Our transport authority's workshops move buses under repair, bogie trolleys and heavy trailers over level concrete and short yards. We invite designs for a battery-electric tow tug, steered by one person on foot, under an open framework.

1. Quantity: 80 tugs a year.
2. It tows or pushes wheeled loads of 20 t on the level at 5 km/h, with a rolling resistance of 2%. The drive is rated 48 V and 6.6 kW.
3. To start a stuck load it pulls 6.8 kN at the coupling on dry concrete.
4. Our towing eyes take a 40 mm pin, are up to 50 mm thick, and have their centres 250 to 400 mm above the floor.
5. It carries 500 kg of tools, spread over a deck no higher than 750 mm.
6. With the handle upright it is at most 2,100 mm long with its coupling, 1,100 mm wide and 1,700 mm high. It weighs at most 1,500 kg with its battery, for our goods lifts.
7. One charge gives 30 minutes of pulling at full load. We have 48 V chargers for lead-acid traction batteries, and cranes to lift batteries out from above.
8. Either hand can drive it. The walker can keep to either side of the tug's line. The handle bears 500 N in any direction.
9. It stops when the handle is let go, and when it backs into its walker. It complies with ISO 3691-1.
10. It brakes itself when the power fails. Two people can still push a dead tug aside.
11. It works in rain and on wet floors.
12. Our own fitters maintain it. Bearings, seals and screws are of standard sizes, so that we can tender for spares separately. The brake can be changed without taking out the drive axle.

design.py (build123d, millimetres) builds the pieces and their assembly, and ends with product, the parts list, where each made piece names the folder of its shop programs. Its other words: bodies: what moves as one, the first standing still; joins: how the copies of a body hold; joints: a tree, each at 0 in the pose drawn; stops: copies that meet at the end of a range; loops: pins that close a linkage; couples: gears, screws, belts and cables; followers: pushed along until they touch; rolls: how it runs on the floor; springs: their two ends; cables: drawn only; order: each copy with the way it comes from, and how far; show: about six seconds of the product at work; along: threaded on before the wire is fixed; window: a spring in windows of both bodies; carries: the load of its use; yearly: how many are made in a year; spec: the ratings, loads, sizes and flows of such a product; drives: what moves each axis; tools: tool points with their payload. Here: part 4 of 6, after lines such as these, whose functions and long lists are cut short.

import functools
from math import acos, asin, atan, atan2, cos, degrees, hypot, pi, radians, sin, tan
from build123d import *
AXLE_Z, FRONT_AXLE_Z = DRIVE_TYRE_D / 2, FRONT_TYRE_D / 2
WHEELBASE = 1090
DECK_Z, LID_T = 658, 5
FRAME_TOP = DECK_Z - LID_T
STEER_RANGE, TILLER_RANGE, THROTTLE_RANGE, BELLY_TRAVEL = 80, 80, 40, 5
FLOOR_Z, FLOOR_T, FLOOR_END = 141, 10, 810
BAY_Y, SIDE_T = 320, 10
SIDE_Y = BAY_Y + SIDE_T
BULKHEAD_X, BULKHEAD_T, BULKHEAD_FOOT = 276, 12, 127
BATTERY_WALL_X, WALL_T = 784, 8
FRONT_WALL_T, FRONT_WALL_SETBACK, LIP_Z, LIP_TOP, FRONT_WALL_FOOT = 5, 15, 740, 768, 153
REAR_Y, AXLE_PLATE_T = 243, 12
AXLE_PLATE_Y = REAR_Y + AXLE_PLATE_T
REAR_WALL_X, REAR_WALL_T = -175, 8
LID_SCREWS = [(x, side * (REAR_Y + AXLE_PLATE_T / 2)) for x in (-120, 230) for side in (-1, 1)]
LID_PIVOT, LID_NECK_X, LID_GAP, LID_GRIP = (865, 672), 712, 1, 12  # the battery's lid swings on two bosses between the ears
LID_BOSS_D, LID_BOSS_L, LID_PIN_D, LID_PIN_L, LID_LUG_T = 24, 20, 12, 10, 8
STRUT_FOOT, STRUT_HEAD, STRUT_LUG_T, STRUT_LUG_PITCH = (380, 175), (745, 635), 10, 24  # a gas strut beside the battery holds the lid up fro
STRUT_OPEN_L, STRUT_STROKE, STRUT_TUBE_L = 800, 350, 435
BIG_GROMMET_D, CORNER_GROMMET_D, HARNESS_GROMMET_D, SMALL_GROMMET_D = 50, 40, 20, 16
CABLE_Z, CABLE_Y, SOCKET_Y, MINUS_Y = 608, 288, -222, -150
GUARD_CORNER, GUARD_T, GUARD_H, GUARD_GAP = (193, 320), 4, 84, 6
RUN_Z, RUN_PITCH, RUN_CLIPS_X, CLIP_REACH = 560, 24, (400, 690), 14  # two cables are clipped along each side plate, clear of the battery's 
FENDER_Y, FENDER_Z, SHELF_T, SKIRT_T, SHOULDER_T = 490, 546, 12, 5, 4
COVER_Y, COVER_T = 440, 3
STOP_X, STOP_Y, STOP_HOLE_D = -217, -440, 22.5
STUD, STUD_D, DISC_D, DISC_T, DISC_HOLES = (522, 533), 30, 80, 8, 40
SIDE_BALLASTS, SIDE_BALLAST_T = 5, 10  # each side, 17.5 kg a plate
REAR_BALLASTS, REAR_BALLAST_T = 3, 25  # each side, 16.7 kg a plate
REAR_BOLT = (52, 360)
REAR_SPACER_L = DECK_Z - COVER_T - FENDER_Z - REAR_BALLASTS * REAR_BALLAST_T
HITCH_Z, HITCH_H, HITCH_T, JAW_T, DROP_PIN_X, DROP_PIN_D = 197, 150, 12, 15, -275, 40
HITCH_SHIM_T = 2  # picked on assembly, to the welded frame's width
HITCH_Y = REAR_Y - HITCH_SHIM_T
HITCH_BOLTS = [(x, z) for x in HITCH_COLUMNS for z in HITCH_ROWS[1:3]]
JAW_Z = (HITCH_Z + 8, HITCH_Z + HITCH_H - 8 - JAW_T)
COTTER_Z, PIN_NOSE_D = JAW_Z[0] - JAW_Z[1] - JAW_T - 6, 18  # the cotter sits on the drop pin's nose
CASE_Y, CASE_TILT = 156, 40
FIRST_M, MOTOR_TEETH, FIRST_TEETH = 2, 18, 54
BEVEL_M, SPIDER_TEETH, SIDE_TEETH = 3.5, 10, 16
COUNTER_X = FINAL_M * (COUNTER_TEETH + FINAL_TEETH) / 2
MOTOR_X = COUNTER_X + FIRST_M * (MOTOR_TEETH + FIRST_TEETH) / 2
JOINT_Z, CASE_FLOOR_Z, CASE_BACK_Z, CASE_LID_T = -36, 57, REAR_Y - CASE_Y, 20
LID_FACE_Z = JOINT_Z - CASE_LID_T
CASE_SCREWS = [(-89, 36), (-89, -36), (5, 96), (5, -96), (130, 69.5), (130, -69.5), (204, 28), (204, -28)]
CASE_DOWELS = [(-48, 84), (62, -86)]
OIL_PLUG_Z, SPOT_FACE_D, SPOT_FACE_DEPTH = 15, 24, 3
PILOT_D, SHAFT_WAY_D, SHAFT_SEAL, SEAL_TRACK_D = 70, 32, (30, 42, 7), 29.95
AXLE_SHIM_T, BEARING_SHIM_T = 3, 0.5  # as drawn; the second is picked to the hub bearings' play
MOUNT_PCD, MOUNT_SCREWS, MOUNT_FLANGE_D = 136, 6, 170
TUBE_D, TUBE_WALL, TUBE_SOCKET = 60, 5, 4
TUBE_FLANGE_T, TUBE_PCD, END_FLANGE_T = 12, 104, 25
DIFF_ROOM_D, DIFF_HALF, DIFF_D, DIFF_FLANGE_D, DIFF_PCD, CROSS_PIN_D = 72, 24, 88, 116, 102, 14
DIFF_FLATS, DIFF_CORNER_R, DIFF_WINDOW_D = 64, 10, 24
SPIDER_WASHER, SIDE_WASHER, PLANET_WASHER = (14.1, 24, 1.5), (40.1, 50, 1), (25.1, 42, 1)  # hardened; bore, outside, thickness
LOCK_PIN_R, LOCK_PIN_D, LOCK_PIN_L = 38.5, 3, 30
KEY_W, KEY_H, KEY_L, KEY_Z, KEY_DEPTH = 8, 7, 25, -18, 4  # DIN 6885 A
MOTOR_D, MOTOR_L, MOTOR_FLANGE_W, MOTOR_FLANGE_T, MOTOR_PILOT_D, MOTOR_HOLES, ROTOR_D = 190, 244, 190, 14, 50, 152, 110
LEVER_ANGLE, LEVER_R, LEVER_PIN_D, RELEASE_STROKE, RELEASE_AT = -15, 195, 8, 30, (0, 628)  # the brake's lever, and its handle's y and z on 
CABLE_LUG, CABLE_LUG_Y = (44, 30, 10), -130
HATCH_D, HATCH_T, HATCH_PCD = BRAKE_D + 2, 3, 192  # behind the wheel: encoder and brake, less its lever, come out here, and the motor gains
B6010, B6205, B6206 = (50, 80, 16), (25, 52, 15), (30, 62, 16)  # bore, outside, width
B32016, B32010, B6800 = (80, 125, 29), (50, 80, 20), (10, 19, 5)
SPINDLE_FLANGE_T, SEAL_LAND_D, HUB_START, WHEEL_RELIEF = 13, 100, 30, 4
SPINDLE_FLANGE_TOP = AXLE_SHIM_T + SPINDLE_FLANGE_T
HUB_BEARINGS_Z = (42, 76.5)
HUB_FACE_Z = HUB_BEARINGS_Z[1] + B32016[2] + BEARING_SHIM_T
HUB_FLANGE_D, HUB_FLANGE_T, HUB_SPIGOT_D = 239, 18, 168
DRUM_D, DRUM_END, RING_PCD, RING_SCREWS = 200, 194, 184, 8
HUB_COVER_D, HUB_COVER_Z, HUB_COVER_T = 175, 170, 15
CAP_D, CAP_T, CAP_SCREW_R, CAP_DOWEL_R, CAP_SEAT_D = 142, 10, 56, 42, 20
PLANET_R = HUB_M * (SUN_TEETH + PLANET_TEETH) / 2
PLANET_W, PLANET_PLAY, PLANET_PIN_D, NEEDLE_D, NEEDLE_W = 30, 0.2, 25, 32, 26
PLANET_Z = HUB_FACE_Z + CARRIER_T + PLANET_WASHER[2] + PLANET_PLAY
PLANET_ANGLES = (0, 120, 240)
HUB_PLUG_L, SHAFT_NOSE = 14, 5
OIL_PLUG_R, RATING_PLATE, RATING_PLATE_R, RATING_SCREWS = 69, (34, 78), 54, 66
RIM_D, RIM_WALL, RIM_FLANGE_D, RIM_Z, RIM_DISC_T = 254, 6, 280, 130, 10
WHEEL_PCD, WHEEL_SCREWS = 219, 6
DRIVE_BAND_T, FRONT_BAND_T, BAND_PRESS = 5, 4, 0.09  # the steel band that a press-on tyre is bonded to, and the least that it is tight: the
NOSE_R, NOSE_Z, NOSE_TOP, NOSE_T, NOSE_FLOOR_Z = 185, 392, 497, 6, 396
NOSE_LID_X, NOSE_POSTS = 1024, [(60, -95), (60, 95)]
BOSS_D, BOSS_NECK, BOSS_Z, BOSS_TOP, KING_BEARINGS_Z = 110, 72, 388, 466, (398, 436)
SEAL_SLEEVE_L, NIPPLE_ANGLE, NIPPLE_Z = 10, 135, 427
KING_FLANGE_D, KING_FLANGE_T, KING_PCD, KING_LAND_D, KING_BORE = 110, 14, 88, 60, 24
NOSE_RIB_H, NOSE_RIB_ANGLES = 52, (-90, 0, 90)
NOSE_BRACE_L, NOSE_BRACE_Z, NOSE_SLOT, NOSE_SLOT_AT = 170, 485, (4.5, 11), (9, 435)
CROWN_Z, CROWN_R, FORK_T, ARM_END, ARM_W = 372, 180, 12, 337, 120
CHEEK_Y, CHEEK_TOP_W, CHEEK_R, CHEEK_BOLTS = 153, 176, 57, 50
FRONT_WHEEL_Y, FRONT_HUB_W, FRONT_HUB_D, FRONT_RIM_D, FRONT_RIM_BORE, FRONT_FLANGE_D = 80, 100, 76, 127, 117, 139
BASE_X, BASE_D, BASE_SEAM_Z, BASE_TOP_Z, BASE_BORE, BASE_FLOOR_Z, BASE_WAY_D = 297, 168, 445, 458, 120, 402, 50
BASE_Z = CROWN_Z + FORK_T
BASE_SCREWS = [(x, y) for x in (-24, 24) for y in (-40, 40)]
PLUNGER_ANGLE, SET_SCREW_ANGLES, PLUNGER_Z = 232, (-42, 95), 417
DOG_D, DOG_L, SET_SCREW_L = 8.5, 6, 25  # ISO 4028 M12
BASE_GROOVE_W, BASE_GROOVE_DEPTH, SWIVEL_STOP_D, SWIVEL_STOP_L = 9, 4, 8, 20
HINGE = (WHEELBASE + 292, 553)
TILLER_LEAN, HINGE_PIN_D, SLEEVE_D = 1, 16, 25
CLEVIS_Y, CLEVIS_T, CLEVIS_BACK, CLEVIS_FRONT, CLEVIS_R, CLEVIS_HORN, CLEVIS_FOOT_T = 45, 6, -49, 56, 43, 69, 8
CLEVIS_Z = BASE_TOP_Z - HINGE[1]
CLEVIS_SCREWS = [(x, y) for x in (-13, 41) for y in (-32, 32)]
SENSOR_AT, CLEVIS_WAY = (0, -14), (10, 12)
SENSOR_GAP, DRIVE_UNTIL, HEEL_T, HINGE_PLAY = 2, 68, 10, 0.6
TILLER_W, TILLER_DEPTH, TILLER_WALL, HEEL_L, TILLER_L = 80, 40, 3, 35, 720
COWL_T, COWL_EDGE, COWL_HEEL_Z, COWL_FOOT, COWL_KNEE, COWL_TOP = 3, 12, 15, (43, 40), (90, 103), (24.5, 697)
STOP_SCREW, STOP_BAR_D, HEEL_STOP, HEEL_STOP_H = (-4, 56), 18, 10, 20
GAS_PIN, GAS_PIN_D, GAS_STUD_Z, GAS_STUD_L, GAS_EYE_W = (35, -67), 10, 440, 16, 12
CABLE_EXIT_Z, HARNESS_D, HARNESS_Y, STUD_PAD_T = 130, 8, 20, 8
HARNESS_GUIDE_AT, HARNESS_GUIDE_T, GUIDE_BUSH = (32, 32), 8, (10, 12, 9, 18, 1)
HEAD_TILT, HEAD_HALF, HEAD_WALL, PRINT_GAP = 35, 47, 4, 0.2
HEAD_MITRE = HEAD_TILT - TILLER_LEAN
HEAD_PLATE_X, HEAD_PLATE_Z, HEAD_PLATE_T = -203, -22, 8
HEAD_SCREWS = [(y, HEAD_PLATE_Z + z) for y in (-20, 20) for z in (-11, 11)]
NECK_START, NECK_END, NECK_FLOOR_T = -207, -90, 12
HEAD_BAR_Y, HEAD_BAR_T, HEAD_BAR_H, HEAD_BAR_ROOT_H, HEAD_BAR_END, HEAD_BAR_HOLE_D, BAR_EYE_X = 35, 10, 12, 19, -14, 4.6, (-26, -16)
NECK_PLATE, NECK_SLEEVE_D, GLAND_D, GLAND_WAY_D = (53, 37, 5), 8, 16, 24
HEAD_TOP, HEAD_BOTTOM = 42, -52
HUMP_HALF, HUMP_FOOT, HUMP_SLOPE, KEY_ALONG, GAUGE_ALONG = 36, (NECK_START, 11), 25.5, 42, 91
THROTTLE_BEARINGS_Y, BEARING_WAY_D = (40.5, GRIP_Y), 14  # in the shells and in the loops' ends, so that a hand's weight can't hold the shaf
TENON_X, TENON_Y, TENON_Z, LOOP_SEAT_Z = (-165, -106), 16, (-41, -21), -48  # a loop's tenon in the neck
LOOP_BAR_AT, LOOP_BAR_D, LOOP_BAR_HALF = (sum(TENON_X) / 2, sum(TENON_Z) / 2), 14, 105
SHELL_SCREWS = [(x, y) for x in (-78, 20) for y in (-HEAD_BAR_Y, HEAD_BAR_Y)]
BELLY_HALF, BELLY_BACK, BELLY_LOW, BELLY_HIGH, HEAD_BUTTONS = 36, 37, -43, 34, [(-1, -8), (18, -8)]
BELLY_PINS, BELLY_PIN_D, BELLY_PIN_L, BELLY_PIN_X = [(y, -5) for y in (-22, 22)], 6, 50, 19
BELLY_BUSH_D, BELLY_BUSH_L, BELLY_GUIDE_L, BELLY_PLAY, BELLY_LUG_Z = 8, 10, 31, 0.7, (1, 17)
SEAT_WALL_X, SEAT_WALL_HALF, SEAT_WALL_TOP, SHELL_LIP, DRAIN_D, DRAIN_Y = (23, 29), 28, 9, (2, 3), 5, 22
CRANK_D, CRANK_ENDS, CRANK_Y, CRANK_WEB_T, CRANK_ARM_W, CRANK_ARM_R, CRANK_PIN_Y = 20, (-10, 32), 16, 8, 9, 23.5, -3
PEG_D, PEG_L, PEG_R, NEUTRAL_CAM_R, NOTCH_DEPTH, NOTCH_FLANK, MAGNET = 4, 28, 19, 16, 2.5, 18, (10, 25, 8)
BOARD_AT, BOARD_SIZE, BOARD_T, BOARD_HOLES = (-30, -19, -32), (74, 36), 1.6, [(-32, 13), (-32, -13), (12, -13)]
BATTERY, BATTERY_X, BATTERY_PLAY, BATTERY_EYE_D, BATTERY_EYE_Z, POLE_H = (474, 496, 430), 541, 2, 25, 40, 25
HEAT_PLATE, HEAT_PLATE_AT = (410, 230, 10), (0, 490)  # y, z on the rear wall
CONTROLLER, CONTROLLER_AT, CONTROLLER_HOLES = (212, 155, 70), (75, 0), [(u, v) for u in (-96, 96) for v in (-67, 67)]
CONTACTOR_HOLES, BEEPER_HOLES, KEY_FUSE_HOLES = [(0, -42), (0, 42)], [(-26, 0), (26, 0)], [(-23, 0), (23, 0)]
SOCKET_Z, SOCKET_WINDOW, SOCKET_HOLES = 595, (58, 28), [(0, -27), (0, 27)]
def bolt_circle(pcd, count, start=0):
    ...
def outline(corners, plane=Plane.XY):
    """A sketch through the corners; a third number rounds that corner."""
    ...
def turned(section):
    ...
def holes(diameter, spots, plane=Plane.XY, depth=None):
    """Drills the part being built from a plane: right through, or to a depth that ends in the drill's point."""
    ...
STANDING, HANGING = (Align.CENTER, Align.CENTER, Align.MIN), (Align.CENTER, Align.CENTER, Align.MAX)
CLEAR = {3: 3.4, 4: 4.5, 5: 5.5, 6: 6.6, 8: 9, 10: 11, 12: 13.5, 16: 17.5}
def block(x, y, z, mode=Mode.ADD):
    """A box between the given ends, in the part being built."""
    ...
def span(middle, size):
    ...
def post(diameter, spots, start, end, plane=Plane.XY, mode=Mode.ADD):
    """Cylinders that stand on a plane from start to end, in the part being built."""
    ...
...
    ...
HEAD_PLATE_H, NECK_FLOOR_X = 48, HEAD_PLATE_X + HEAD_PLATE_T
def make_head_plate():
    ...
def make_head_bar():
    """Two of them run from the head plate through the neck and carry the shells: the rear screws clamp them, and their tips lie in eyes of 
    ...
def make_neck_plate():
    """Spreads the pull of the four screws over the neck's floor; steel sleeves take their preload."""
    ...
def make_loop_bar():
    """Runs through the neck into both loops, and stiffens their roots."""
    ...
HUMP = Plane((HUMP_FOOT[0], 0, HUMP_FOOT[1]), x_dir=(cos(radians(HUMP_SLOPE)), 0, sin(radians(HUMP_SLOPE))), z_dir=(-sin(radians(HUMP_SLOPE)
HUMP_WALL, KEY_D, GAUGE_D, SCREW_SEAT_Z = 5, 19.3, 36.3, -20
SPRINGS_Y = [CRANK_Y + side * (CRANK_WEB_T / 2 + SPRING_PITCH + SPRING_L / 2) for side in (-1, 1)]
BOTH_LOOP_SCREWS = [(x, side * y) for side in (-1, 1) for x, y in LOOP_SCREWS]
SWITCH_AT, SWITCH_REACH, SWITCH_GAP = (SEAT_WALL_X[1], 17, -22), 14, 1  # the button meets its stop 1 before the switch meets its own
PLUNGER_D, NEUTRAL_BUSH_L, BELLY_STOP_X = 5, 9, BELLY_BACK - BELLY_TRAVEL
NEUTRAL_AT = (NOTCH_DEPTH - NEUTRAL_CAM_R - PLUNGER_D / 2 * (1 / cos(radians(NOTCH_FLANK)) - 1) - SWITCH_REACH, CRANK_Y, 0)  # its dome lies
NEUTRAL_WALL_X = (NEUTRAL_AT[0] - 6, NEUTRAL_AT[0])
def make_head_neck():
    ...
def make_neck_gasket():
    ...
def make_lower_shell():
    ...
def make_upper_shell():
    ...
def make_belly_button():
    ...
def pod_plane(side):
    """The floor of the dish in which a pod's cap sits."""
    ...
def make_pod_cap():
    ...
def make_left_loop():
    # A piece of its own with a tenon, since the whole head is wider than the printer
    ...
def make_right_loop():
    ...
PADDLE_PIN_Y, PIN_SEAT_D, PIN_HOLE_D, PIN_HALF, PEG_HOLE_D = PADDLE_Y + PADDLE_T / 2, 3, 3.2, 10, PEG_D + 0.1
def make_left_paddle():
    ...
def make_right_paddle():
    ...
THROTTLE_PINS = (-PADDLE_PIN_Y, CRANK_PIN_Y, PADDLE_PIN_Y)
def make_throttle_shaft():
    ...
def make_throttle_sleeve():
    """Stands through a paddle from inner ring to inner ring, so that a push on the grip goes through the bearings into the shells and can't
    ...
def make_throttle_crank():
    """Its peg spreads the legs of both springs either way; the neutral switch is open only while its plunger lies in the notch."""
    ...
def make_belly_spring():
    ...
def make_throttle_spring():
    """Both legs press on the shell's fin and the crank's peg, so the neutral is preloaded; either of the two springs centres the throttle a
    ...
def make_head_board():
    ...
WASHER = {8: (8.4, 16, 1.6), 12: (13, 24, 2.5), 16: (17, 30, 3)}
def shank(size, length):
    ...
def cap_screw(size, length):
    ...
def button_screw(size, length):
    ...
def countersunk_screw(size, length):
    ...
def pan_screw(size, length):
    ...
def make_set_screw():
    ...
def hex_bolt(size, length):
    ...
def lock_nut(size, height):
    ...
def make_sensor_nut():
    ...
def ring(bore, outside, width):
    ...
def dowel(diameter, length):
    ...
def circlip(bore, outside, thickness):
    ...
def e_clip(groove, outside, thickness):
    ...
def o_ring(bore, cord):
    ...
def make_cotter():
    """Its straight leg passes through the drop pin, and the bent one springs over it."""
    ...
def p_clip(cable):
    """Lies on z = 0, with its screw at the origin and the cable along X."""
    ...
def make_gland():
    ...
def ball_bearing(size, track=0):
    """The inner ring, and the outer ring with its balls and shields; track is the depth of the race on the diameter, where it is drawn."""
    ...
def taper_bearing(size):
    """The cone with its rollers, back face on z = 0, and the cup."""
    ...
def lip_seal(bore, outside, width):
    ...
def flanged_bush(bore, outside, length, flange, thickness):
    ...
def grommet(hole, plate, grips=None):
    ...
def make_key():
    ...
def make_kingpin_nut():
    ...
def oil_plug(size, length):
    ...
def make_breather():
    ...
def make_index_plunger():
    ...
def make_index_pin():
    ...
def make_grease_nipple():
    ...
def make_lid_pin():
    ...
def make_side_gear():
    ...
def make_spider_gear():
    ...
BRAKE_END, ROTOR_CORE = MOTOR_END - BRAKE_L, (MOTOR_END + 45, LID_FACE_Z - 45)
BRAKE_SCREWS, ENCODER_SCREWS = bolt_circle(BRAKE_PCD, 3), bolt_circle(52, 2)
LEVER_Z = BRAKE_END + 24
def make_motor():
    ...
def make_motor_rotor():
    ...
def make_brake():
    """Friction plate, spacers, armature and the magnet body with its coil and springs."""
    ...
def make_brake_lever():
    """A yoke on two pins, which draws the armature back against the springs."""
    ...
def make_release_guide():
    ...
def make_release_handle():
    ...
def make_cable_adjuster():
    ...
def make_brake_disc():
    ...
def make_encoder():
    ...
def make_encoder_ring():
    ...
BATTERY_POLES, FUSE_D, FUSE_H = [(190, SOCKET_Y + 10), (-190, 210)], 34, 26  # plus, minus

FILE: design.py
def make_battery():
    length, width, height = BATTERY
    cell = ((length - 6) / 3, (width - 6) / 8)
    with BuildPart() as battery:
        Box(*BATTERY, align=STANDING)
        with Locations((0, 0, height)), GridLocations(*cell, 3, 8):
            Box(cell[0] - 3, cell[1] - 3, 6, align=STANDING)
            Cylinder(14, 20, align=STANDING)
        with Locations(*[(cell[0] * column + 45 * (-1) ** row, cell[1] * (row - 3), height) for column in (-1, 0, 1) for row in range(7)]):
            Box(20, cell[1] + 16, 16, align=STANDING)  # links from cell to cell
        post(22, BATTERY_POLES[:1], height, height + POLE_H)
        post(10, BATTERY_POLES[:1], height + POLE_H - 18, height + POLE_H, mode=Mode.SUBTRACT)
        post(22, BATTERY_POLES[1:], height, CABLE_Z - FLOOR_Z + 9)  # with its lead's lug
        for side in (-1, 1):  # lifting lugs
            block((-45, 45), (side * (width / 2 - 3), side * width / 2), (height, height + 65))
        holes(BATTERY_EYE_D, [(0, height + BATTERY_EYE_Z)], Plane.XZ)
    return battery.part


POWER_POSTS, POST_H, SIGNAL_PLUG = [(35 * k, 45) for k in range(-2, 3)], 14, (0, -45, CONTROLLER[2] + 20)  # B+, U, V, W, B-
CONTACTOR_POSTS, CONTACTOR_H, FOOT_T = [(0, -20), (0, 20)], 76, 6


def make_controller():
    length, width, height = CONTROLLER
    with BuildPart() as controller:
        Box(length, width, FOOT_T, align=STANDING)
        with BuildSketch():
            RectangleRounded(length - 34, width - 6, 10)
        extrude(amount=height)
        post(18, POWER_POSTS, height, height + POST_H)
        block((-36, 36), (SIGNAL_PLUG[1] - 12, SIGNAL_PLUG[1] + 12), (height, SIGNAL_PLUG[2]))
        holes(CLEAR[6], CONTROLLER_HOLES)
    return controller.part


def make_contactor():
    with BuildPart() as contactor:
        Box(50, 100, FOOT_T, align=STANDING)
        post(52, ORIGIN, FOOT_T, 42)
        block((-22, 22), (-33, 33), (42, CONTACTOR_H - POST_H))
        post(16, CONTACTOR_POSTS, 42, CONTACTOR_H)
        holes(CLEAR[6], CONTACTOR_HOLES)
    return contactor.part


def make_fuse():
    """Screws into the plus pole, so that no cable lies ahead of it."""
    return lathe_piece([*shank(10, 15), (FUSE_D, 0), (FUSE_D, FUSE_H, 3), (0, FUSE_H)])


KEY_FUSE_H = 24


def make_key_fuse():
    with BuildPart() as fuse:
        Box(60, 16, FOOT_T, align=STANDING)
        Box(30, 16, KEY_FUSE_H, align=STANDING)
        Box(19, 5, KEY_FUSE_H + 8, align=STANDING)
        holes(CLEAR[6], KEY_FUSE_HOLES)
    return fuse.part


def make_beeper():
    with BuildPart() as beeper:
        Box(66, 18, FOOT_T, align=STANDING)
        post(38, ORIGIN, 0, 28)
        post(6, ORIGIN, 22, 28, mode=Mode.SUBTRACT)
        holes(CLEAR[6], BEEPER_HOLES)
    return beeper.part


PLUG, SOCKET_DEPTH, SOCKET_FLANGE_T = (52, 24), 72, 12


def make_socket():
    with BuildPart() as body:
        block((-36, 36), (-36, 36), (-FRONT_WALL_T - SOCKET_FLANGE_T, -FRONT_WALL_T))
        block((-31, 31), (-18, 18), (-SOCKET_DEPTH, -FRONT_WALL_T))
        block((-PLUG[0] / 2, PLUG[0] / 2), (0.02 - PLUG[1] / 2, PLUG[1] / 2 - 0.02), (-30, 0), Mode.SUBTRACT)  # its sprung contacts grip the plug
        holes(6, SOCKET_HOLES)
    return body.part


def make_pull_plug():
    with BuildPart() as plug:
        extrude(outline([(-23, 42), (23, 42), (75, 121, 17), (-75, 121, 17)], Plane.XZ), 8, both=True)
        extrude(outline([(-17, 50), (17, 50), (57, 111, 7), (-57, 111, 7)], Plane.XZ), 8, both=True, mode=Mode.SUBTRACT)
        with BuildSketch(Plane.XZ) as groove:  # along both sides of the handle
            add(outline([(-21.5, 44.5), (21.5, 44.5), (69.5, 118, 14), (-69.5, 118, 14)]))
            add(outline([(-18.5, 47.5), (18.5, 47.5), (62.5, 114, 10), (-62.5, 114, 10)]), mode=Mode.SUBTRACT)
        for side in (-1, 1):
            extrude(Pos(0, side * 8, 0) * groove.sketch, 2, both=True, mode=Mode.SUBTRACT)
        block((-PLUG[0] / 2, PLUG[0] / 2), (-PLUG[1] / 2, PLUG[1] / 2), (-30, 49))
        post(8, [(0, 35)], -PLUG[1] / 2 - 1.5, PLUG[1] / 2 + 1.5, Plane.XZ)
    return plug.part


def panel_part(barrel, depth, bezel):
    """A round switch or gauge whose threaded barrel passes a panel at z = 0."""
    return lathe_piece([(0, -depth), (barrel, -depth), (barrel, 0), *bezel])


def make_stop_button():
    return panel_part(22, 46, [(30, 0), (30, 4), (42, 4), (42, 9), (34, 13), (20, 15), (0, 15.5)])


def make_gauge():
    return panel_part(36, 20, [(40, 0), (40, 2, 0.8), (32, 2), (32, 1), (0, 1)])


def make_key_switch():
    with BuildPart() as switch:
        add(panel_part(19, 28, [(23, 0), (23, 3, 1), (0, 3)]))
        block((-4, 4), (-1.2, 1.2), (-12, 3), Mode.SUBTRACT)
    return switch.part


def make_ignition_key():
    with BuildPart() as key:
        extrude(outline([(-11, 7, 3), (11, 7, 3), (11, 28, 4), (-11, 28, 4)], Plane.XZ), 2.5, both=True)
        block((-4, 4), (-1.2, 1.2), (-12, 7))
        holes(5, [(0, 22)], Plane.XZ)
    return key.part


def make_head_button():
    return panel_part(12, 18, [(15, 0), (15, 1, 0.3), (11, 1), (11, 2, 0.6), (0, 2)])


def make_belly_switch():
    with BuildPart() as switch:
        add(panel_part(12, 22, [(15, 0), (15, 2), (0, 2)]))
        post(5.1, ORIGIN, -4, 2, mode=Mode.SUBTRACT)
        post(8.2, ORIGIN, -4 - BELLY_TRAVEL, -2, mode=Mode.SUBTRACT)
    return switch.part


def make_belly_plunger():
    return lathe_piece([(0, -4), (8, -4), (8, -2), (PLUNGER_D, -2), (PLUNGER_D, SWITCH_REACH, 0.5), (0, SWITCH_REACH)])


def make_neutral_switch():
    """Its threaded bush passes the wall from behind, so that it goes in after the crank."""
    shoulder = NEUTRAL_WALL_X[0] - NEUTRAL_WALL_X[1]
    with BuildPart() as switch:
        revolve(turned([(0, -22), (15, -22), (15, shoulder), (12, shoulder), (12, NEUTRAL_BUSH_L, 0.5), (0, NEUTRAL_BUSH_L)]), Axis.Z)
        post(5.1, ORIGIN, -4, NEUTRAL_BUSH_L, mode=Mode.SUBTRACT)
        post(8.2, ORIGIN, -4 - BELLY_TRAVEL, -2, mode=Mode.SUBTRACT)
    return switch.part


def make_neutral_plunger():
    centre = SWITCH_REACH - PLUNGER_D / 2
    with BuildPart() as plunger:
        revolve(turned([(0, -4), (8, -4), (8, -2), (PLUNGER_D, -2), (PLUNGER_D, centre), (0, centre)]), Axis.Z)
        with Locations((0, 0, centre)):
            Sphere(PLUNGER_D / 2, arc_size1=0, align=(Align.CENTER, Align.CENTER, Align.MIN))
    return plunger.part


SENSOR_TIP, SENSOR_L = -CAM_R - SENSOR_GAP, 60


def make_tiller_sensor():
    return lathe_piece([(0, -SENSOR_L), (12, -SENSOR_L, 1), (12, 0, 0.5), (0, 0)])


GAS_STUD = Plane(cowl_face(GAS_STUD_Z).offset(-COWL_T - GAS_STUD_L).location)
GAS_EYE = leant(GAS_PIN, -TILLER_LEAN)
GAS_L, GAS_TUBE_L, GAS_STROKE = hypot(GAS_STUD.origin.X - GAS_EYE[0], GAS_STUD.origin.Z - GAS_EYE[1]), 290, 200


def make_gas_stud():
    with BuildPart() as stud:
        Sphere(5)
        revolve(turned([(0, 0), (6, 0), (6, 7), (14, 7), (14, GAS_STUD_L), (6, GAS_STUD_L), (6, 7.6), (0, 7.6)]), Axis.Z)
    return stud.part


def make_gas_tube():
    with BuildPart() as tube:
        post(16, ORIGIN, -7, 4, Plane.YZ)
        revolve(turned([(0, 5), (8, 5), (8, 24), (22, 24, 3), (22, GAS_TUBE_L, 2), (10.06, GAS_TUBE_L), (10.06, GAS_TUBE_L - 10), (18.06, GAS_TUBE_L - 10),
                        (18.06, GAS_TUBE_L - 20 - GAS_STROKE), (0, GAS_TUBE_L - 20 - GAS_STROKE)]), Axis.Z)
        Sphere(5.03, mode=Mode.SUBTRACT)
        post(8.6, ORIGIN, 0, 5, Plane.YZ, Mode.SUBTRACT)
    return tube.part


def make_gas_rod():
    piston = GAS_TUBE_L - 25
    with BuildPart() as rod:
        revolve(turned([(0, piston), (18, piston), (18, piston + 10), (10, piston + 10), (10, GAS_L - 7), (0, GAS_L - 7)]), Axis.Z)
        post(20, [(0, GAS_L)], -GAS_EYE_W / 2, GAS_EYE_W / 2, Plane.XZ)
        holes(GAS_PIN_D + 0.05, [(0, GAS_L)], Plane.XZ)
    return rod.part


STRUT_WAY = Vector(STRUT_HEAD[0] - STRUT_FOOT[0], 0, STRUT_HEAD[1] - STRUT_FOOT[1])
STRUT_L = STRUT_WAY.length
STRUT_MOUTH, STRUT_OUT = STRUT_L - STRUT_TUBE_L, STRUT_OPEN_L - STRUT_L


def strut_eye(z):
    """An eye for a lid pin, in the part being built."""
    post(22, [(0, z)], *span(0, LID_PIN_L - 1), Plane.XZ)
    holes(LID_PIN_D + 0.1, [(0, z)], Plane.XZ)


def make_lid_strut_tube():
    guide, cap, room = STRUT_MOUTH + 10, STRUT_L - 35, STRUT_MOUTH + 20 + STRUT_STROKE
    with BuildPart() as tube:
        revolve(turned([(10.06, STRUT_MOUTH), (22, STRUT_MOUTH, 2), (22, cap, 3), (8, cap), (8, STRUT_L - 8), (0, STRUT_L - 8),
                        (0, room), (18.06, room), (18.06, guide), (10.06, guide)]), Axis.Z)
        strut_eye(STRUT_L)
    return tube.part


def make_lid_strut_rod():
    piston = STRUT_MOUTH + 10 + STRUT_OUT
    with BuildPart() as rod:
        revolve(turned([(0, 8), (8, 8), (8, 22), (10, 22), (10, piston), (18, piston), (18, piston + 10), (0, piston + 10)]), Axis.Z)
        strut_eye(0)
    return rod.part


# ======== Places; of each pair the right-hand copy comes first ========

def facing(point, way, x_dir=None):
    """The place of a piece whose own Z points the given way."""
    return Plane(point, x_dir=x_dir, z_dir=way).location


SIDES, FLIP = (-1, 1), Rot(180, 0, 0)
CASE = facing((0, CASE_Y, AXLE_Z), (0, 1, 0), (cos(radians(CASE_TILT)), 0, sin(radians(CASE_TILT))))
COUNTER, MOTOR = CASE * Pos(COUNTER_X, 0, 0), CASE * Pos(MOTOR_X, 0, 0)
ROTOR = MOTOR * Rot(0, 0, 180 / MOTOR_TEETH)
HUBS = [facing((0, side * AXLE_PLATE_Y, AXLE_Z), (0, side, 0), (1, 0, 0)) for side in SIDES]
SPINDLES = [hub * Rot(0, 0, -side * CASE_TILT) for hub, side in zip(HUBS, SIDES)]
PLANET_AXES = [spindle * Rot(0, 0, angle) * Pos(PLANET_R, 0, 0) for spindle in SPINDLES for angle in PLANET_ANGLES]
STEER = Pos(WHEELBASE, 0, 0)
BASE, FRONT = STEER * Pos(BASE_X, 0, 0), STEER * Pos(0, 0, FRONT_AXLE_Z)
FRONT_WHEELS = [FRONT * facing((0, side * FRONT_WHEEL_Y, 0), (0, side, 0), (1, 0, 0)) for side in SIDES]
CLEVIS = Pos(HINGE[0], 0, HINGE[1])
TILLER = CLEVIS * Rot(0, TILLER_LEAN, 0)
GAS = TILLER * facing(GAS_STUD.origin, Vector(GAS_EYE[0], 0, GAS_EYE[1]) - GAS_STUD.origin, Vector(0, -1, 0).cross(Vector(GAS_EYE[0], 0, GAS_EYE[1]) - GAS_STUD.origin))
HEAD = TILLER * Pos(0, 0, TILLER_L) * Rot(0, HEAD_MITRE - 90, 0) * Pos(-HEAD_PLATE_X, 0, -HEAD_PLATE_Z)
STRUT = facing((STRUT_FOOT[0], LID_LUG_Y, STRUT_FOOT[1]), STRUT_WAY, Vector(0, 1, 0).cross(STRUT_WAY))
PANEL = facing((REAR_WALL_X + REAR_WALL_T, *HEAT_PLATE_AT), (1, 0, 0), (0, 1, 0))
PANEL_FACE = PANEL * Pos(0, 0, HEAT_PLATE[2])
STOP_BUTTON = SHOULDER_PLANE.location * Pos(0, STOP_Y, 0)
KEY_SWITCH, GAUGE = (HEAD * HUMP.location * Pos(along, 0, 0) for along in (KEY_ALONG, GAUGE_ALONG))
BELLY_SWITCH = HEAD * facing(SWITCH_AT, (1, 0, 0))
NEUTRAL_SWITCH = HEAD * facing(NEUTRAL_AT, (1, 0, 0))
THROTTLE_SPRINGS = [HEAD * facing((0, y, 0), (0, 1, 0), (0, 0, 1)) for y in SPRINGS_Y]
OIL_SEATS = [CASE * port.offset(-SPOT_FACE_DEPTH).location for port in OIL_PORT_PLANES]
INDEX_PLUNGER = BASE * radial(PLUNGER_ANGLE, BASE_D / 2, PLUNGER_Z).location
LEVER = MOTOR * Pos(0, 0, LEVER_Z) * Rot(0, 0, LEVER_ANGLE)
RELEASE = facing((REAR_WALL_X, *RELEASE_AT), (-1, 0, 0), (0, 1, 0))
ADJUSTER = facing((LEVER_TIP[0], CABLE_LUG_Y + CABLE_LUG[2], LEVER_TIP[1]), (0, 1, 0))
FUSE = Pos(BATTERY_X, 0, FLOOR_Z + BATTERY[2] + POLE_H) * Pos(*BATTERY_POLES[0])
BOTH_WAYS = [Rot(0, 0, 180), Rot(0, 0, 0)]


def fender_level(z):
    """Both fenders' flat pieces are alike: the right one is turned over."""
    return [Pos(0, 0, z) * FLIP, Pos(0, 0, z)]


def outward(x, y, z):
    """Places on both sides whose Z points away from the middle."""
    return [facing((x, side * y, z), (0, side, 0), (1, 0, 0)) for side in SIDES]


def run_clips(side):
    """On a side plate, two for the upper cable and two for the lower."""
    return [facing((x, side * BAY_Y, z), (0, -side, 0), (-side if z > RUN_Z else side, 0, 0)) for x, z in RUN_SCREWS]


def times(places, piece):
    return [place * piece for place in places]


def spread(places, spots, z, turn=Rot(0, 0, 0)):
    return [place * Pos(x, y, z) * turn for place in places for x, y in spots]


if __name__ == "__main__":
    hub_bearings = [hub * place for hub in HUBS for place in (Pos(0, 0, HUB_BEARINGS_Z[0]), Pos(0, 0, HUB_FACE_Z - BEARING_SHIM_T) * FLIP)]
    king_bearings = [STEER * Pos(0, 0, KING_BEARINGS_Z[0]), STEER * Pos(0, 0, KING_CONE_TOP) * FLIP]
    diff_bearings = [CASE * Pos(0, 0, z) for z in (JOINT_Z - B6010[2], CASE_FLOOR_Z)]
    counter_bearings = [COUNTER * Pos(0, 0, z) for z in (JOINT_Z - B6205[2], CASE_FLOOR_Z)]
    front_bearings = [wheel * Pos(0, 0, z) for wheel in FRONT_WHEELS for z in (-FRONT_HALF, FRONT_HALF - B6206[2])]
    throttle_bearings = [HEAD * place for y in THROTTLE_BEARINGS_Y for place in outward(0, y, 0)]
    hub_cone, hub_cup = taper_bearing(B32016)
    king_cone, king_cup = taper_bearing(B32010)
    diff_inner, diff_outer = ball_bearing(B6010, 4)
    counter_inner, counter_outer = ball_bearing(B6205, 4)
    front_inner, front_outer = ball_bearing(B6206, 4)
    throttle_inner, throttle_outer = ball_bearing(B6800)
    cheek_bolts = [outward(WHEELBASE, CHEEK_Y + FORK_T, FRONT_AXLE_Z + z) for z in (0, CHEEK_BOLTS)]
    hitch_bolts = [place * FLIP for x, z in HITCH_BOLTS for place in outward(x, HITCH_Y - HITCH_T, z)]
    lid_pins = [place * FLIP for place in outward(LID_PIVOT[0], BAY_Y - LID_BOSS_L, LID_PIVOT[1])]
    lid_pins += [outward(x, BAY_Y - LID_BOSS_L, z)[1] * FLIP for x, z in (STRUT_FOOT, STRUT_HEAD)]
    battery_sides = [Pos(BATTERY_X, 0, CLAMP_Z) * turn for turn in BOTH_WAYS]
    spider_axes = [CASE * facing((0, 0, 0), (side, 0, 0), (0, 0, 1)) for side in SIDES]
    rear_bolts = [Pos(REAR_BOLT[0], side * REAR_BOLT[1], DECK_Z) for side in SIDES]
    hinge_pin, spring_pin = (CLEVIS * facing((x, -CLEVIS_OUT, z), (0, 1, 0), (-1, 0, 0)) for x, z in ((0, 0), GAS_PIN))
    head_across = HEAD * Plane.YZ.location
    neck_sleeves = spread([head_across], HEAD_SCREWS, NECK_FLOOR_X)
    belly_bushes = [place for depth in (BELLY_GUIDE_L - BELLY_BUSH_L, 0) for place in spread([head_across], BELLY_PINS, BELLY_BACK + depth)]
    cable_clips = [STEER * facing((x, y, CROWN_Z), (0, 0, -1), (side, 0, 0)) for side, (x, y) in zip(SIDES, CLIP_SCREWS)]
    seated = lambda bore, groove, cord: times(spread(HUBS, ORIGIN, groove + O_GROOVES[cord][0] / 2), o_ring(bore - 2 * O_GROOVES[cord][1], cord))
    wall_grommets = lambda x, spots: [facing((x, y, z), (1, 0, 0)) for y, z in spots]

    assembly = Compound(children=[
        Pos(0, 0, FLOOR_Z - FLOOR_T) * make_floor(),  # Floor-1
        Pos(BULKHEAD_X, 0, 0) * make_bulkhead(),  # Bulkhead-1
        *times([Pos(0, side * (BAY_Y + SIDE_T / 2), 0) for side in SIDES], make_side_plate()),  # Side plate
        Pos(BATTERY_WALL_X, 0, 0) * make_battery_wall(),  # Battery wall-1
        Pos(0, 0, 0) * make_front_wall(),  # Front wall-1
        *times([Pos(0, side * (NOSE_R - NOSE_T / 2), 0) for side in SIDES], make_gusset()),  # Gusset
        STEER * Pos(0, 0, NOSE_Z) * make_nose_band(),  # Nose band-1
        *times([Pos(WALL_SPAN[1], side * (NOSE_R + BAY_Y) / 2, NOSE_BRACE_Z) for side in SIDES], make_nose_brace()),  # Nose brace
        STEER * Pos(0, 0, NOSE_FLOOR_Z) * make_nose_floor(),  # Nose floor-1
        STEER * make_kingpin_boss(),  # Kingpin boss-1
        STEER * radial(NIPPLE_ANGLE, BOSS_D / 2, NIPPLE_Z).location * make_grease_nipple(),  # Grease nipple-1
        *times([STEER * Pos(0, 0, NOSE_FLOOR_Z + FLOOR_T) * Rot(0, 0, angle) for angle in NOSE_RIB_ANGLES], make_nose_rib()),  # Nose rib
        STEER * Pos(0, 0, NOSE_FLOOR_Z + FLOOR_T) * make_nose_spine(),  # Nose spine-1
        *times(spread([STEER], NOSE_POSTS, NOSE_FLOOR_Z + FLOOR_T), make_lid_post()),  # Lid post
        *times([Pos(0, side * (REAR_Y + AXLE_PLATE_T / 2), 0) for side in SIDES], make_axle_plate()),  # Axle plate
        *times([Pos(HATCH_AT[0], side * (AXLE_PLATE_Y + HATCH_T / 2), HATCH_AT[1]) for side in SIDES], make_motor_hatch()),  # Motor hatch
        *times([outward(x, AXLE_PLATE_Y + HATCH_T, z)[side] for side in (0, 1) for x, z in HATCH_HOLES], button_screw(6, 12)),  # Hatch screw
        Pos(REAR_WALL_X, 0, 0) * make_rear_wall(),  # Rear wall-1
        Pos(0, 0, 0) * make_belly_plate(),  # Belly plate-1
        *times(fender_level(FENDER_Z - SHELF_T / 2), make_fender_shelf()),  # Fender shelf
        *times(fender_level(FENDER_Z + GUARD_H / 2), make_cable_guard()),  # Cable guard
        Pos(0, 0, 0) * make_right_skirt(),  # Right skirt-1
        Pos(0, 0, 0) * make_left_skirt(),  # Left skirt-1
        Pos(0, 0, 0) * make_right_shoulder(),  # Right shoulder-1
        Pos(0, 0, 0) * make_left_shoulder(),  # Left shoulder-1
        *times(outward(STUD[0], SIDE_Y, STUD[1]), make_ballast_stud()),  # Ballast stud
        Pos(0, 0, FRAME_TOP) * make_deck_lid(),  # Deck lid-1
        *times([Pos(0, side * LID_LUG_Y, 0) for side in SIDES], make_lid_lug()),  # Lid lug
        Pos(0, STRUT_LUG_Y, 0) * make_strut_lug(),  # Strut lug-1
        *times([pin * FLIP for pin in lid_pins[:3]], make_lid_boss()),  # Lid boss
        *times(lid_pins, make_lid_pin()),  # Lid pin

        STRUT * make_lid_strut_tube(),  # Lid strut tube-1
        STRUT * make_lid_strut_rod(),  # Lid strut rod-1
        Pos(0, 0, FRAME_TOP) * make_motor_lid(),  # Motor lid-1
        STEER * Pos(0, 0, NOSE_TOP) * make_nose_lid(),  # Nose lid-1
        *times(spread([Pos(0, 0, 0)], LID_SCREWS, DECK_Z) + spread([STEER], NOSE_POSTS, NOSE_TOP + LID_T), countersunk_screw(5, 16)),  # Lid screw
        *times(spread([Pos(0, 0, 0)], STRUT_LUG_SCREWS, DECK_Z), countersunk_screw(5, 16)),  # Strut screw

        *times([Pos(0, side * (SIDE_Y + (k + 0.5) * SIDE_BALLAST_T), 0) for side in SIDES for k in range(SIDE_BALLASTS)], make_side_ballast()),  # Side ballast
        *times(outward(STUD[0], SIDE_Y + SIDE_BALLASTS * SIDE_BALLAST_T, STUD[1]), make_side_spacer()),  # Side spacer
        *times([Pos(0, side * (COVER_Y - COVER_T / 2), 0) for side in SIDES], make_side_cover_face()),  # Side cover face
        *times([Pos(0, side * (COVER_Y - COVER_T - SIDE_BAND_W / 2), 0) for side in SIDES], make_side_cover_band()),  # Side cover band
        *times(outward(STUD[0], COVER_Y, STUD[1]), make_retaining_disc()),  # Retaining disc
        *times([place for k in range(REAR_BALLASTS) for place in fender_level(FENDER_Z + (k + 0.5) * REAR_BALLAST_T)], make_rear_ballast()),  # Rear ballast
        *times([bolt * Pos(0, 0, -COVER_T - REAR_SPACER_L) for bolt in rear_bolts], make_rear_spacer()),  # Rear spacer
        *times(fender_level(DECK_Z - COVER_T / 2), make_upper_cover_top()),  # Upper cover top
        *times(fender_level(FENDER_Z + UPPER_BAND_H / 2), make_upper_cover_band()),  # Upper cover band
        *times(rear_bolts, ring(*WASHER[12])),  # Ballast washer
        *times(spread(rear_bolts, ORIGIN, WASHER[12][2]), hex_bolt(12, 130)),  # Ballast bolt

        *times([Pos(0, side * (HITCH_Y - HITCH_T / 2), 0) for side in SIDES], make_hitch_cheek()),  # Hitch cheek
        *times([Pos(0, side * (HITCH_Y + HITCH_SHIM_T / 2), 0) for side in SIDES], make_hitch_shim()),  # Hitch shim
        *times([Pos(0, 0, z) for z in JAW_Z], make_hitch_jaw()),  # Hitch jaw
        Pos(DROP_PIN_X, 0, JAW_Z[1] + JAW_T) * make_drop_pin(),  # Drop pin-1
        Pos(DROP_PIN_X, 0, JAW_Z[1] + JAW_T + COTTER_Z) * make_cotter(),  # Cotter-1
        *times(hitch_bolts, ring(*WASHER[16])),  # Hitch washer
        *times(spread(hitch_bolts, ORIGIN, WASHER[16][2]), hex_bolt(16, 30)),  # Hitch bolt

        CASE * make_gear_case(),  # Gear case-1
        CASE * make_gear_case_lid(),  # Gear case lid-1
        *times(spread([CASE], CASE_SCREWS, LID_FACE_Z, FLIP), countersunk_screw(8, 35)),  # Case screw
        *times(spread([CASE], CASE_DOWELS, JOINT_Z - 15), dowel(8, 30)),  # Case dowel
        OIL_SEATS[0] * oil_plug(16, 12),  # Drain plug-1
        OIL_SEATS[1] * oil_plug(16, 12),  # Level plug-1
        OIL_SEATS[2] * make_breather(),  # Breather-1
        *times(diff_bearings, diff_inner),  # Differential bearing inner
        *times(diff_bearings, diff_outer),  # Differential bearing outer
        CASE * make_differential_cup(),  # Differential cup-1
        CASE * make_final_wheel(),  # Final wheel-1
        *times(spread([CASE], bolt_circle(DIFF_PCD, 6, 30), DIFF_HALF - 10, FLIP), cap_screw(8, 25)),  # Differential screw
        *times([CASE * FLIP, CASE], make_side_gear()),  # Side gear
        *times(spread([CASE * FLIP, CASE], ORIGIN, DIFF_HALF - SIDE_WASHER[2]), ring(*SIDE_WASHER)),  # Side gear washer
        *times([axis * Rot(0, 0, 180 / SPIDER_TEETH) for axis in spider_axes], make_spider_gear()),  # Spider gear
        *times(spread(spider_axes, ORIGIN, DIFF_FLATS / 2 - SPIDER_WASHER[2]), ring(*SPIDER_WASHER)),  # Spider washer
        CASE * Rot(0, 90, 0) * make_cross_pin(),  # Cross pin-1
        CASE * Pos(LOCK_PIN_R, 0, DIFF_HALF - LOCK_PIN_L - 0.4) * dowel(LOCK_PIN_D, LOCK_PIN_L),  # Lock pin-1
        CASE * FLIP * make_long_half_shaft(),  # Long half shaft-1
        CASE * make_short_half_shaft(),  # Short half shaft-1
        COUNTER * make_countershaft(),  # Countershaft-1
        COUNTER * make_first_wheel(),  # First wheel-1
        COUNTER * radial(0, B6205[0] / 2 - KEY_DEPTH, KEY_Z).location * make_key(),  # Key-1
        COUNTER * Pos(0, 0, JOINT_Z) * ring(25.1, 35, 2),  # Support ring-1
        *times(counter_bearings, counter_inner),  # Countershaft bearing inner
        *times(counter_bearings, counter_outer),  # Countershaft bearing outer
        MOTOR * make_motor(),  # Motor-1
        ROTOR * make_motor_rotor(),  # Motor rotor-1
        *times(spread([MOTOR], MOTOR_SCREWS, LID_FACE_Z - MOTOR_FLANGE_T, FLIP), cap_screw(10, 30)),  # Motor screw
        MOTOR * make_brake(),  # Brake-1
        ROTOR * make_brake_disc(),  # Brake disc-1
        LEVER * make_brake_lever(),  # Brake lever-1
        Pos(0, CABLE_LUG_Y, LEVER_TIP[1]) * make_cable_lug(),  # Cable lug-1
        ADJUSTER * make_cable_adjuster(),  # Cable adjuster-1
        RELEASE * make_release_guide(),  # Release guide-1
        RELEASE * make_release_handle(),  # Release handle-1
        RELEASE * Pos(0, 0, -REAR_WALL_T) * FLIP * ring(16, 24, 6),  # Release nut-1
        *times(spread([MOTOR], BRAKE_SCREWS, BRAKE_END, FLIP), cap_screw(8, 75)),  # Brake screw
        MOTOR * make_encoder(),  # Encoder-1
        ROTOR * make_encoder_ring(),  # Encoder ring-1
        *times(spread([MOTOR], ENCODER_SCREWS, BRAKE_END - 4, FLIP), cap_screw(4, 12)),  # Encoder screw
        CASE * Pos(0, 0, LID_FACE_Z) * FLIP * make_tube_flange(),  # Tube flange-1
        CASE * Pos(0, 0, LID_FACE_Z - TUBE_FLANGE_T + TUBE_SOCKET) * FLIP * make_axle_tube(),  # Axle tube-1
        CASE * Pos(0, 0, AXLE_SHIM_T - CASE_Y - REAR_Y) * make_end_flange(),  # End flange-1
        *times([CASE * Pos(0, 0, -CASE_Y - REAR_Y), *SPINDLES], make_axle_shim()),  # Axle shim
        *times(spread([CASE], bolt_circle(TUBE_PCD, 4, 45), LID_FACE_Z - TUBE_FLANGE_T, FLIP), cap_screw(10, 30)),  # Tube screw

        *times(SPINDLES, make_spindle()),  # Spindle
        *seated(PILOT_D, PILOT_GROOVE, 2),  # Pilot O-ring
        *times(spread(HUBS, ORIGIN, PILOT_END + SHAFT_SEAL[2], FLIP), lip_seal(*SHAFT_SEAL)),  # Shaft seal
        *times(spread(SPINDLES, bolt_circle(MOUNT_PCD, MOUNT_SCREWS), SPINDLE_FLANGE_TOP), cap_screw(12, 50)),  # Spindle screw
        *times(HUBS, make_wheel_hub()),  # Wheel hub
        *times(hub_bearings, hub_cone),  # Hub bearing cone
        *times(hub_bearings, hub_cup),  # Hub bearing cup
        *times(spread(HUBS, ORIGIN, HUB_FACE_Z - BEARING_SHIM_T), ring(B32016[0] + 0.2, 100, BEARING_SHIM_T)),  # Bearing shim
        *times(spread(HUBS, ORIGIN, HUB_START), lip_seal(SEAL_LAND_D, B32016[1], 12)),  # Hub seal
        *seated(HUB_SPIGOT_D, HUB_GROOVE, 3),  # Hub O-ring
        *times(HUBS, make_ring_gear()),  # Ring gear
        *times(spread(HUBS, bolt_circle(RING_PCD, RING_SCREWS, 15), HUB_FACE_Z - HUB_FLANGE_T, FLIP), cap_screw(8, 35)),  # Ring screw
        *times(SPINDLES, make_planet_carrier()),  # Planet carrier
        *times(spread(SPINDLES, CARRIER_DOWELS, HUB_FACE_Z - 18), dowel(12, 36)),  # Carrier dowel
        *times(spread(SPINDLES, CARRIER_SCREWS, CARRIER_TOP - 11), cap_screw(10, 30)),  # Carrier screw
        *times(PLANET_AXES, make_planet_pin()),  # Planet pin
        *times(spread(PLANET_AXES, ORIGIN, PLANET_Z), make_planet()),  # Planet
        *times(spread(PLANET_AXES, ORIGIN, PLANET_Z + (PLANET_W - NEEDLE_W) / 2), ring(PLANET_PIN_D + 0.03, NEEDLE_D, NEEDLE_W)),  # Needle bearing
        *times(spread(PLANET_AXES, ORIGIN, CARRIER_TOP) + spread(PLANET_AXES, ORIGIN, CAP_Z - PLANET_WASHER[2]), ring(*PLANET_WASHER)),  # Planet washer
        *times(spread(SPINDLES, ORIGIN, CAP_Z), make_carrier_cap()),  # Carrier cap
        *times(spread(SPINDLES, CAP_DOWELS, CAP_Z - 11), dowel(8, 20)),  # Cap dowel
        *times(spread(SPINDLES, CAP_SCREWS, CAP_Z + CAP_T), countersunk_screw(8, 25)),  # Cap screw
        *times(HUBS, make_hub_cover()),  # Hub cover
        *seated(HUB_COVER_D, COVER_GROOVE, 3),  # Cover O-ring
        *times(spread(HUBS, ORIGIN, HUB_COVER_TOP), circlip(CLIP_D - 10, CLIP_D, CLIP_T)),  # Cover circlip
        *times(spread(HUBS, HUB_PLUGS, HUB_COVER_TOP), oil_plug(20, HUB_PLUG_L)),  # Hub plug
        *times(spread(HUBS, [(RATING_PLATE_R, 0)], HUB_COVER_TOP), make_rating_plate()),  # Rating plate
        *times(spread(HUBS, [(RATING_PLATE_R, y) for _, y in RATING_HOLES], HUB_COVER_TOP + 1), pan_screw(3, 6)),  # Plate screw
        *times(spread(HUBS, ORIGIN, RIM_Z), make_rim_barrel()),  # Rim barrel
        *times(spread(HUBS, ORIGIN, RIM_Z + RIM_HALF), make_rim_flange()),  # Rim flange
        *times(spread(HUBS, ORIGIN, HUB_FACE_Z), make_rim_disc()),  # Rim disc
        *times(spread(HUBS, ORIGIN, RIM_Z), make_drive_tyre()),  # Drive tyre
        *times(spread(HUBS, ORIGIN, RIM_Z), tyre_band(RIM_D, DRIVE_BAND_T, RIM_HALF)),  # Drive tyre band
        *times(spread(HUBS, bolt_circle(WHEEL_PCD, WHEEL_SCREWS), HUB_FACE_Z + RIM_DISC_T), cap_screw(10, 25)),  # Wheel screw

        STEER * Pos(0, 0, CROWN_Z) * make_fork_crown(),  # Fork crown-1
        *times([FRONT * Pos(0, side * (CHEEK_Y + FORK_T / 2), 0) for side in SIDES], make_fork_cheek()),  # Fork cheek
        STEER * Pos(0, 0, CROWN_Z) * make_fork_rib(),  # Fork rib-1
        STEER * make_kingpin(),  # Kingpin-1
        *times(spread([STEER], bolt_circle(KING_PCD, 6, 30), CROWN_Z - KING_FLANGE_T, FLIP), cap_screw(10, 25)),  # Kingpin screw
        *times(king_bearings, king_cone),  # Steering bearing cone
        *times(king_bearings, king_cup),  # Steering bearing cup
        *times([STEER * Pos(0, 0, BOSS_Z + 1), STEER * Pos(0, 0, BOSS_TOP - 1) * FLIP], lip_seal(KING_LAND_D, B32010[1], 8)),  # Steering seal
        STEER * Pos(0, 0, KING_CONE_TOP) * make_seal_sleeve(),  # Seal sleeve-1
        STEER * Pos(0, 0, KING_NUT_Z) * make_kingpin_nut(),  # Kingpin nut-1
        STEER * Pos(*STEER_STOP, CROWN_Z) * FLIP * cap_screw(12, 50),  # Steering stop screw-1
        STEER * Pos(*STEER_STOP, BASE_Z) * make_stop_sleeve(),  # Stop sleeve-1
        STEER * Pos(*STEER_STOP, STOP_SLEEVE_TOP) * lock_nut(12, 10.8),  # Steering stop nut-1
        *times([cable_clips[0], *run_clips(1)[2:]], p_clip(4)),  # Sensor cable clip
        *times([cable_clips[1], *run_clips(1)[:2]], p_clip(8)),  # Harness clip
        *times(run_clips(-1), p_clip(12)),  # Power cable clip
        *times(spread(cable_clips + run_clips(-1) + run_clips(1), ORIGIN, 1.5), button_screw(5, 10)),  # Clip screw
        FRONT * Rot(90, 0, 0) * make_front_axle(),  # Front axle-1
        FRONT * Rot(90, 0, 0) * make_middle_sleeve(),  # Middle sleeve-1
        *times([FRONT * Pos(0, side * (CARRIER_Y + AXLE_CARRIER_T / 2), 0) for side in SIDES], make_axle_carrier()),  # Axle carrier
        *times(spread(FRONT_WHEELS, ORIGIN, B6206[2] - FRONT_HALF), make_inner_sleeve()),  # Inner sleeve
        *times(spread(FRONT_WHEELS, ORIGIN, FRONT_HALF), make_outer_sleeve()),  # Outer sleeve
        *times(front_bearings, front_inner),  # Front bearing inner
        *times(front_bearings, front_outer),  # Front bearing outer
        *times(FRONT_WHEELS, make_front_hub()),  # Front hub
        *times(FRONT_WHEELS, make_front_disc()),  # Front disc
        *times(FRONT_WHEELS, make_front_rim()),  # Front rim
        *times(FRONT_WHEELS, make_front_tyre()),  # Front tyre
        *times(FRONT_WHEELS, tyre_band(FRONT_RIM_D, FRONT_BAND_T, FRONT_SEAT_HALF)),  # Front tyre band
        *times(cheek_bolts[0] + cheek_bolts[1], ring(*WASHER[16])),  # Cheek washer
        *times(spread(cheek_bolts[0], ORIGIN, WASHER[16][2]), hex_bolt(16, 40)),  # Axle bolt
        *times(spread(cheek_bolts[1], ORIGIN, WASHER[16][2]), hex_bolt(16, 30)),  # Carrier bolt
        BASE * make_base_cup(),  # Base cup-1
        BASE * make_base_top(),  # Base top-1
        *times(spread([BASE], BASE_SCREWS, CROWN_Z, FLIP), countersunk_screw(10, 25)),  # Base screw
        *times([BASE * radial(angle, BASE_BORE / 2 - SWIVEL_STOP_L - 0.3, PLUNGER_Z).location for angle in SWIVEL_STOP_ANGLES], dowel(SWIVEL_STOP_D, SWIVEL_STOP_L)),  # Swivel stop
        INDEX_PLUNGER * make_index_plunger(),  # Index plunger-1
        INDEX_PLUNGER * make_index_pin(),  # Index pin-1
        *times([BASE * radial(angle, DOG_TIP_R + SET_SCREW_L, PLUNGER_Z).location for angle in SET_SCREW_ANGLES], make_set_screw()),  # Base set screw
        CLEVIS * make_clevis(),  # Clevis-1
        CLEVIS * Pos(0, 0, CLEVIS_Z) * make_clevis_foot(),  # Clevis foot-1
        CLEVIS * Pos(CLEVIS_WEB, 0, HEEL_STOP_Z) * make_heel_stop(),  # Heel stop-1
        *times(spread([CLEVIS], CLEVIS_SCREWS, CLEVIS_Z + CLEVIS_FOOT_T), cap_screw(8, 20)),  # Clevis screw
        CLEVIS * Pos(*SENSOR_AT, SENSOR_TIP) * make_tiller_sensor(),  # Tiller sensor-1
        CLEVIS * Pos(*SENSOR_AT, CLEVIS_Z + CLEVIS_FOOT_T) * make_sensor_nut(),  # Sensor nut-1
        CLEVIS * Pos(*CLEVIS_WAY, CLEVIS_Z) * FLIP * make_gland(),  # Harness gland-1
        hinge_pin * make_hinge_pin(),  # Hinge pin-1
        hinge_pin * Pos(0, 0, PIN_GRIP + 0.02) * e_clip(12, 23, 1.3),  # Hinge circlip-1
        spring_pin * make_spring_pin(),  # Spring pin-1
        spring_pin * Pos(0, 0, PIN_GRIP + 0.02) * e_clip(8, 16, 1),  # Spring circlip-1
        *times([CLEVIS * place for place in outward(GAS_PIN[0], (GAS_EYE_W + HINGE_PLAY) / 2, GAS_PIN[1])], make_spring_sleeve()),  # Spring sleeve

        TILLER * make_tiller_tube(),  # Tiller tube-1
        TILLER * make_tiller_cowl(),  # Tiller cowl-1
        TILLER * Pos(0, 0, -HEEL_L) * make_heel_plate(),  # Heel plate-1
        TILLER * Pos(0, SENSOR_AT[1], 0) * make_sensor_cam(),  # Sensor cam-1
        TILLER * cowl_face(GAS_STUD_Z).offset(-COWL_T - STUD_PAD_T).location * make_stud_pad(),  # Stud pad-1
        TILLER * Rot(90, 0, 0) * make_hinge_sleeve(),  # Hinge sleeve-1
        *times([TILLER * place for place in outward(0, SLEEVE_HALF, 0)], flanged_bush(HINGE_PIN_D + 0.03, BUSH_D, BUSH_L, 28, BUSH_FLANGE_T)),  # Hinge bush
        TILLER * Pos(STOP_SCREW[0], 0, STOP_SCREW[1]) * Rot(90, 0, 0) * make_stop_bar(),  # Stop bar-1
        *times([TILLER * place for place in outward(STOP_SCREW[0], TILLER_W / 2, STOP_SCREW[1])], cap_screw(10, 16)),  # Stop screw
        TILLER * facing((TILLER_DEPTH / 2 - TILLER_WALL, HARNESS_Y, CABLE_EXIT_Z), (1, 0, 0)) * grommet(HARNESS_GROMMET_D, TILLER_WALL, HARNESS_D),  # Tiller grommet-1
        TILLER * Pos(0, HARNESS_Y, HARNESS_GUIDE_AT[1]) * make_harness_guide(),  # Harness guide-1
        TILLER * Pos(HARNESS_GUIDE_AT[0], HARNESS_Y, HARNESS_GUIDE_AT[1] + HARNESS_GUIDE_T / 2) * flanged_bush(*GUIDE_BUSH),  # Guide bush-1
        TILLER * GAS_STUD.location * make_gas_stud(),  # Gas spring stud-1
        GAS * make_gas_tube(),  # Gas spring tube-1
        GAS * make_gas_rod(),  # Gas spring rod-1
        TILLER * cowl_face(GAS_STUD_Z).location * button_screw(6, 10),  # Stud screw-1
        HEAD * Pos(HEAD_PLATE_X, 0, 0) * make_head_plate(),  # Head plate-1
        *times([HEAD * Pos(0, side * HEAD_BAR_Y, 0) for side in SIDES], make_head_bar()),  # Head bar
        HEAD * facing((NECK_FLOOR_X, 0, HEAD_PLATE_Z), (1, 0, 0)) * make_gland(),  # Harness gland-2
        HEAD * make_head_neck(),  # Head neck-1
        HEAD * Pos(NECK_END, 0, 0) * make_neck_gasket(),  # Neck gasket-1
        *times(neck_sleeves, ring(6.2, NECK_SLEEVE_D, NECK_FLOOR_T)),  # Neck sleeve
        HEAD * Pos(NECK_FLOOR_X + NECK_FLOOR_T, 0, 0) * make_neck_plate(),  # Neck plate-1
        *times(spread(neck_sleeves, ORIGIN, NECK_FLOOR_T + NECK_PLATE[2]), cap_screw(6, 25)),  # Neck screw
        HEAD * make_lower_shell(),  # Lower shell-1
        HEAD * make_upper_shell(),  # Upper shell-1
        *times(spread([HEAD], SHELL_SCREWS, SCREW_SEAT_Z, FLIP), pan_screw(4.2, 38)),  # Shell screw
        HEAD * make_right_loop(),  # Right loop-1
        HEAD * make_left_loop(),  # Left loop-1
        *times([HEAD * pod_plane(side).location for side in SIDES], make_pod_cap()),  # Pod cap
        HEAD * Pos(LOOP_BAR_AT[0], 0, LOOP_BAR_AT[1]) * Rot(90, 0, 0) * make_loop_bar(),  # Loop bar-1
        *times(spread([HEAD], BOTH_LOOP_SCREWS, LOOP_SEAT_Z, FLIP), pan_screw(4.2, 25)),  # Loop screw
        HEAD * Rot(-90, 0, 0) * make_throttle_shaft(),  # Throttle shaft-1
        *times([HEAD * place for place in outward(0, 0, 0)], make_throttle_sleeve()),  # Throttle sleeve
        HEAD * make_throttle_crank(),  # Throttle crank-1

        HEAD * facing((0, CRANK_Y - PEG_L / 2, PEG_R), (0, 1, 0)) * dowel(PEG_D, PEG_L),  # Throttle peg-1
        HEAD * facing((0, CRANK_ENDS[0], 0), (0, -1, 0)) * ring(MAGNET[0] + 0.05, *MAGNET[1:]),  # Magnet-1
        HEAD * make_right_paddle(),  # Right paddle-1
        HEAD * make_left_paddle(),  # Left paddle-1
        *times(spread([HEAD], [(0, y) for y in THROTTLE_PINS], -PIN_HALF), ring(1.9, PIN_SEAT_D + 0.04, 2 * PIN_HALF)),  # Throttle pin
        *times(throttle_bearings, throttle_inner),  # Throttle bearing inner
        *times(throttle_bearings, throttle_outer),  # Throttle bearing outer
        *times(THROTTLE_SPRINGS, make_throttle_spring()),  # Throttle spring
        HEAD * make_belly_button(),  # Belly button-1
        *times(spread([head_across], BELLY_PINS, BELLY_PIN_X), dowel(BELLY_PIN_D, BELLY_PIN_L)),  # Belly pin
        *times(belly_bushes, ring(BELLY_PIN_D + 0.06, BELLY_BUSH_D, BELLY_BUSH_L)),  # Belly bush
        HEAD * facing((SEAT_WALL_X[1], 0, 0), (1, 0, 0)) * make_belly_spring(),  # Belly spring-1
        BELLY_SWITCH * make_belly_switch(),  # Belly switch-1
        BELLY_SWITCH * make_belly_plunger(),  # Belly plunger-1
        BELLY_SWITCH * Pos(0, 0, SEAT_WALL_X[0] - SEAT_WALL_X[1]) * FLIP * ring(12, 16, 3),  # Switch nut-1
        *times(spread([HEAD], HEAD_BUTTONS, HEAD_TOP - HEAD_WALL, FLIP), ring(12, 16, 3)),  # Switch nut
        *times(spread([HEAD], HEAD_BUTTONS, HEAD_TOP), make_head_button()),  # Head button
        NEUTRAL_SWITCH * make_neutral_switch(),  # Neutral switch-1
        NEUTRAL_SWITCH * make_neutral_plunger(),  # Neutral plunger-1
        NEUTRAL_SWITCH * ring(12, 16, 3),  # Switch nut-4
        HEAD * Pos(*BOARD_AT) * make_head_board(),  # Head board-1
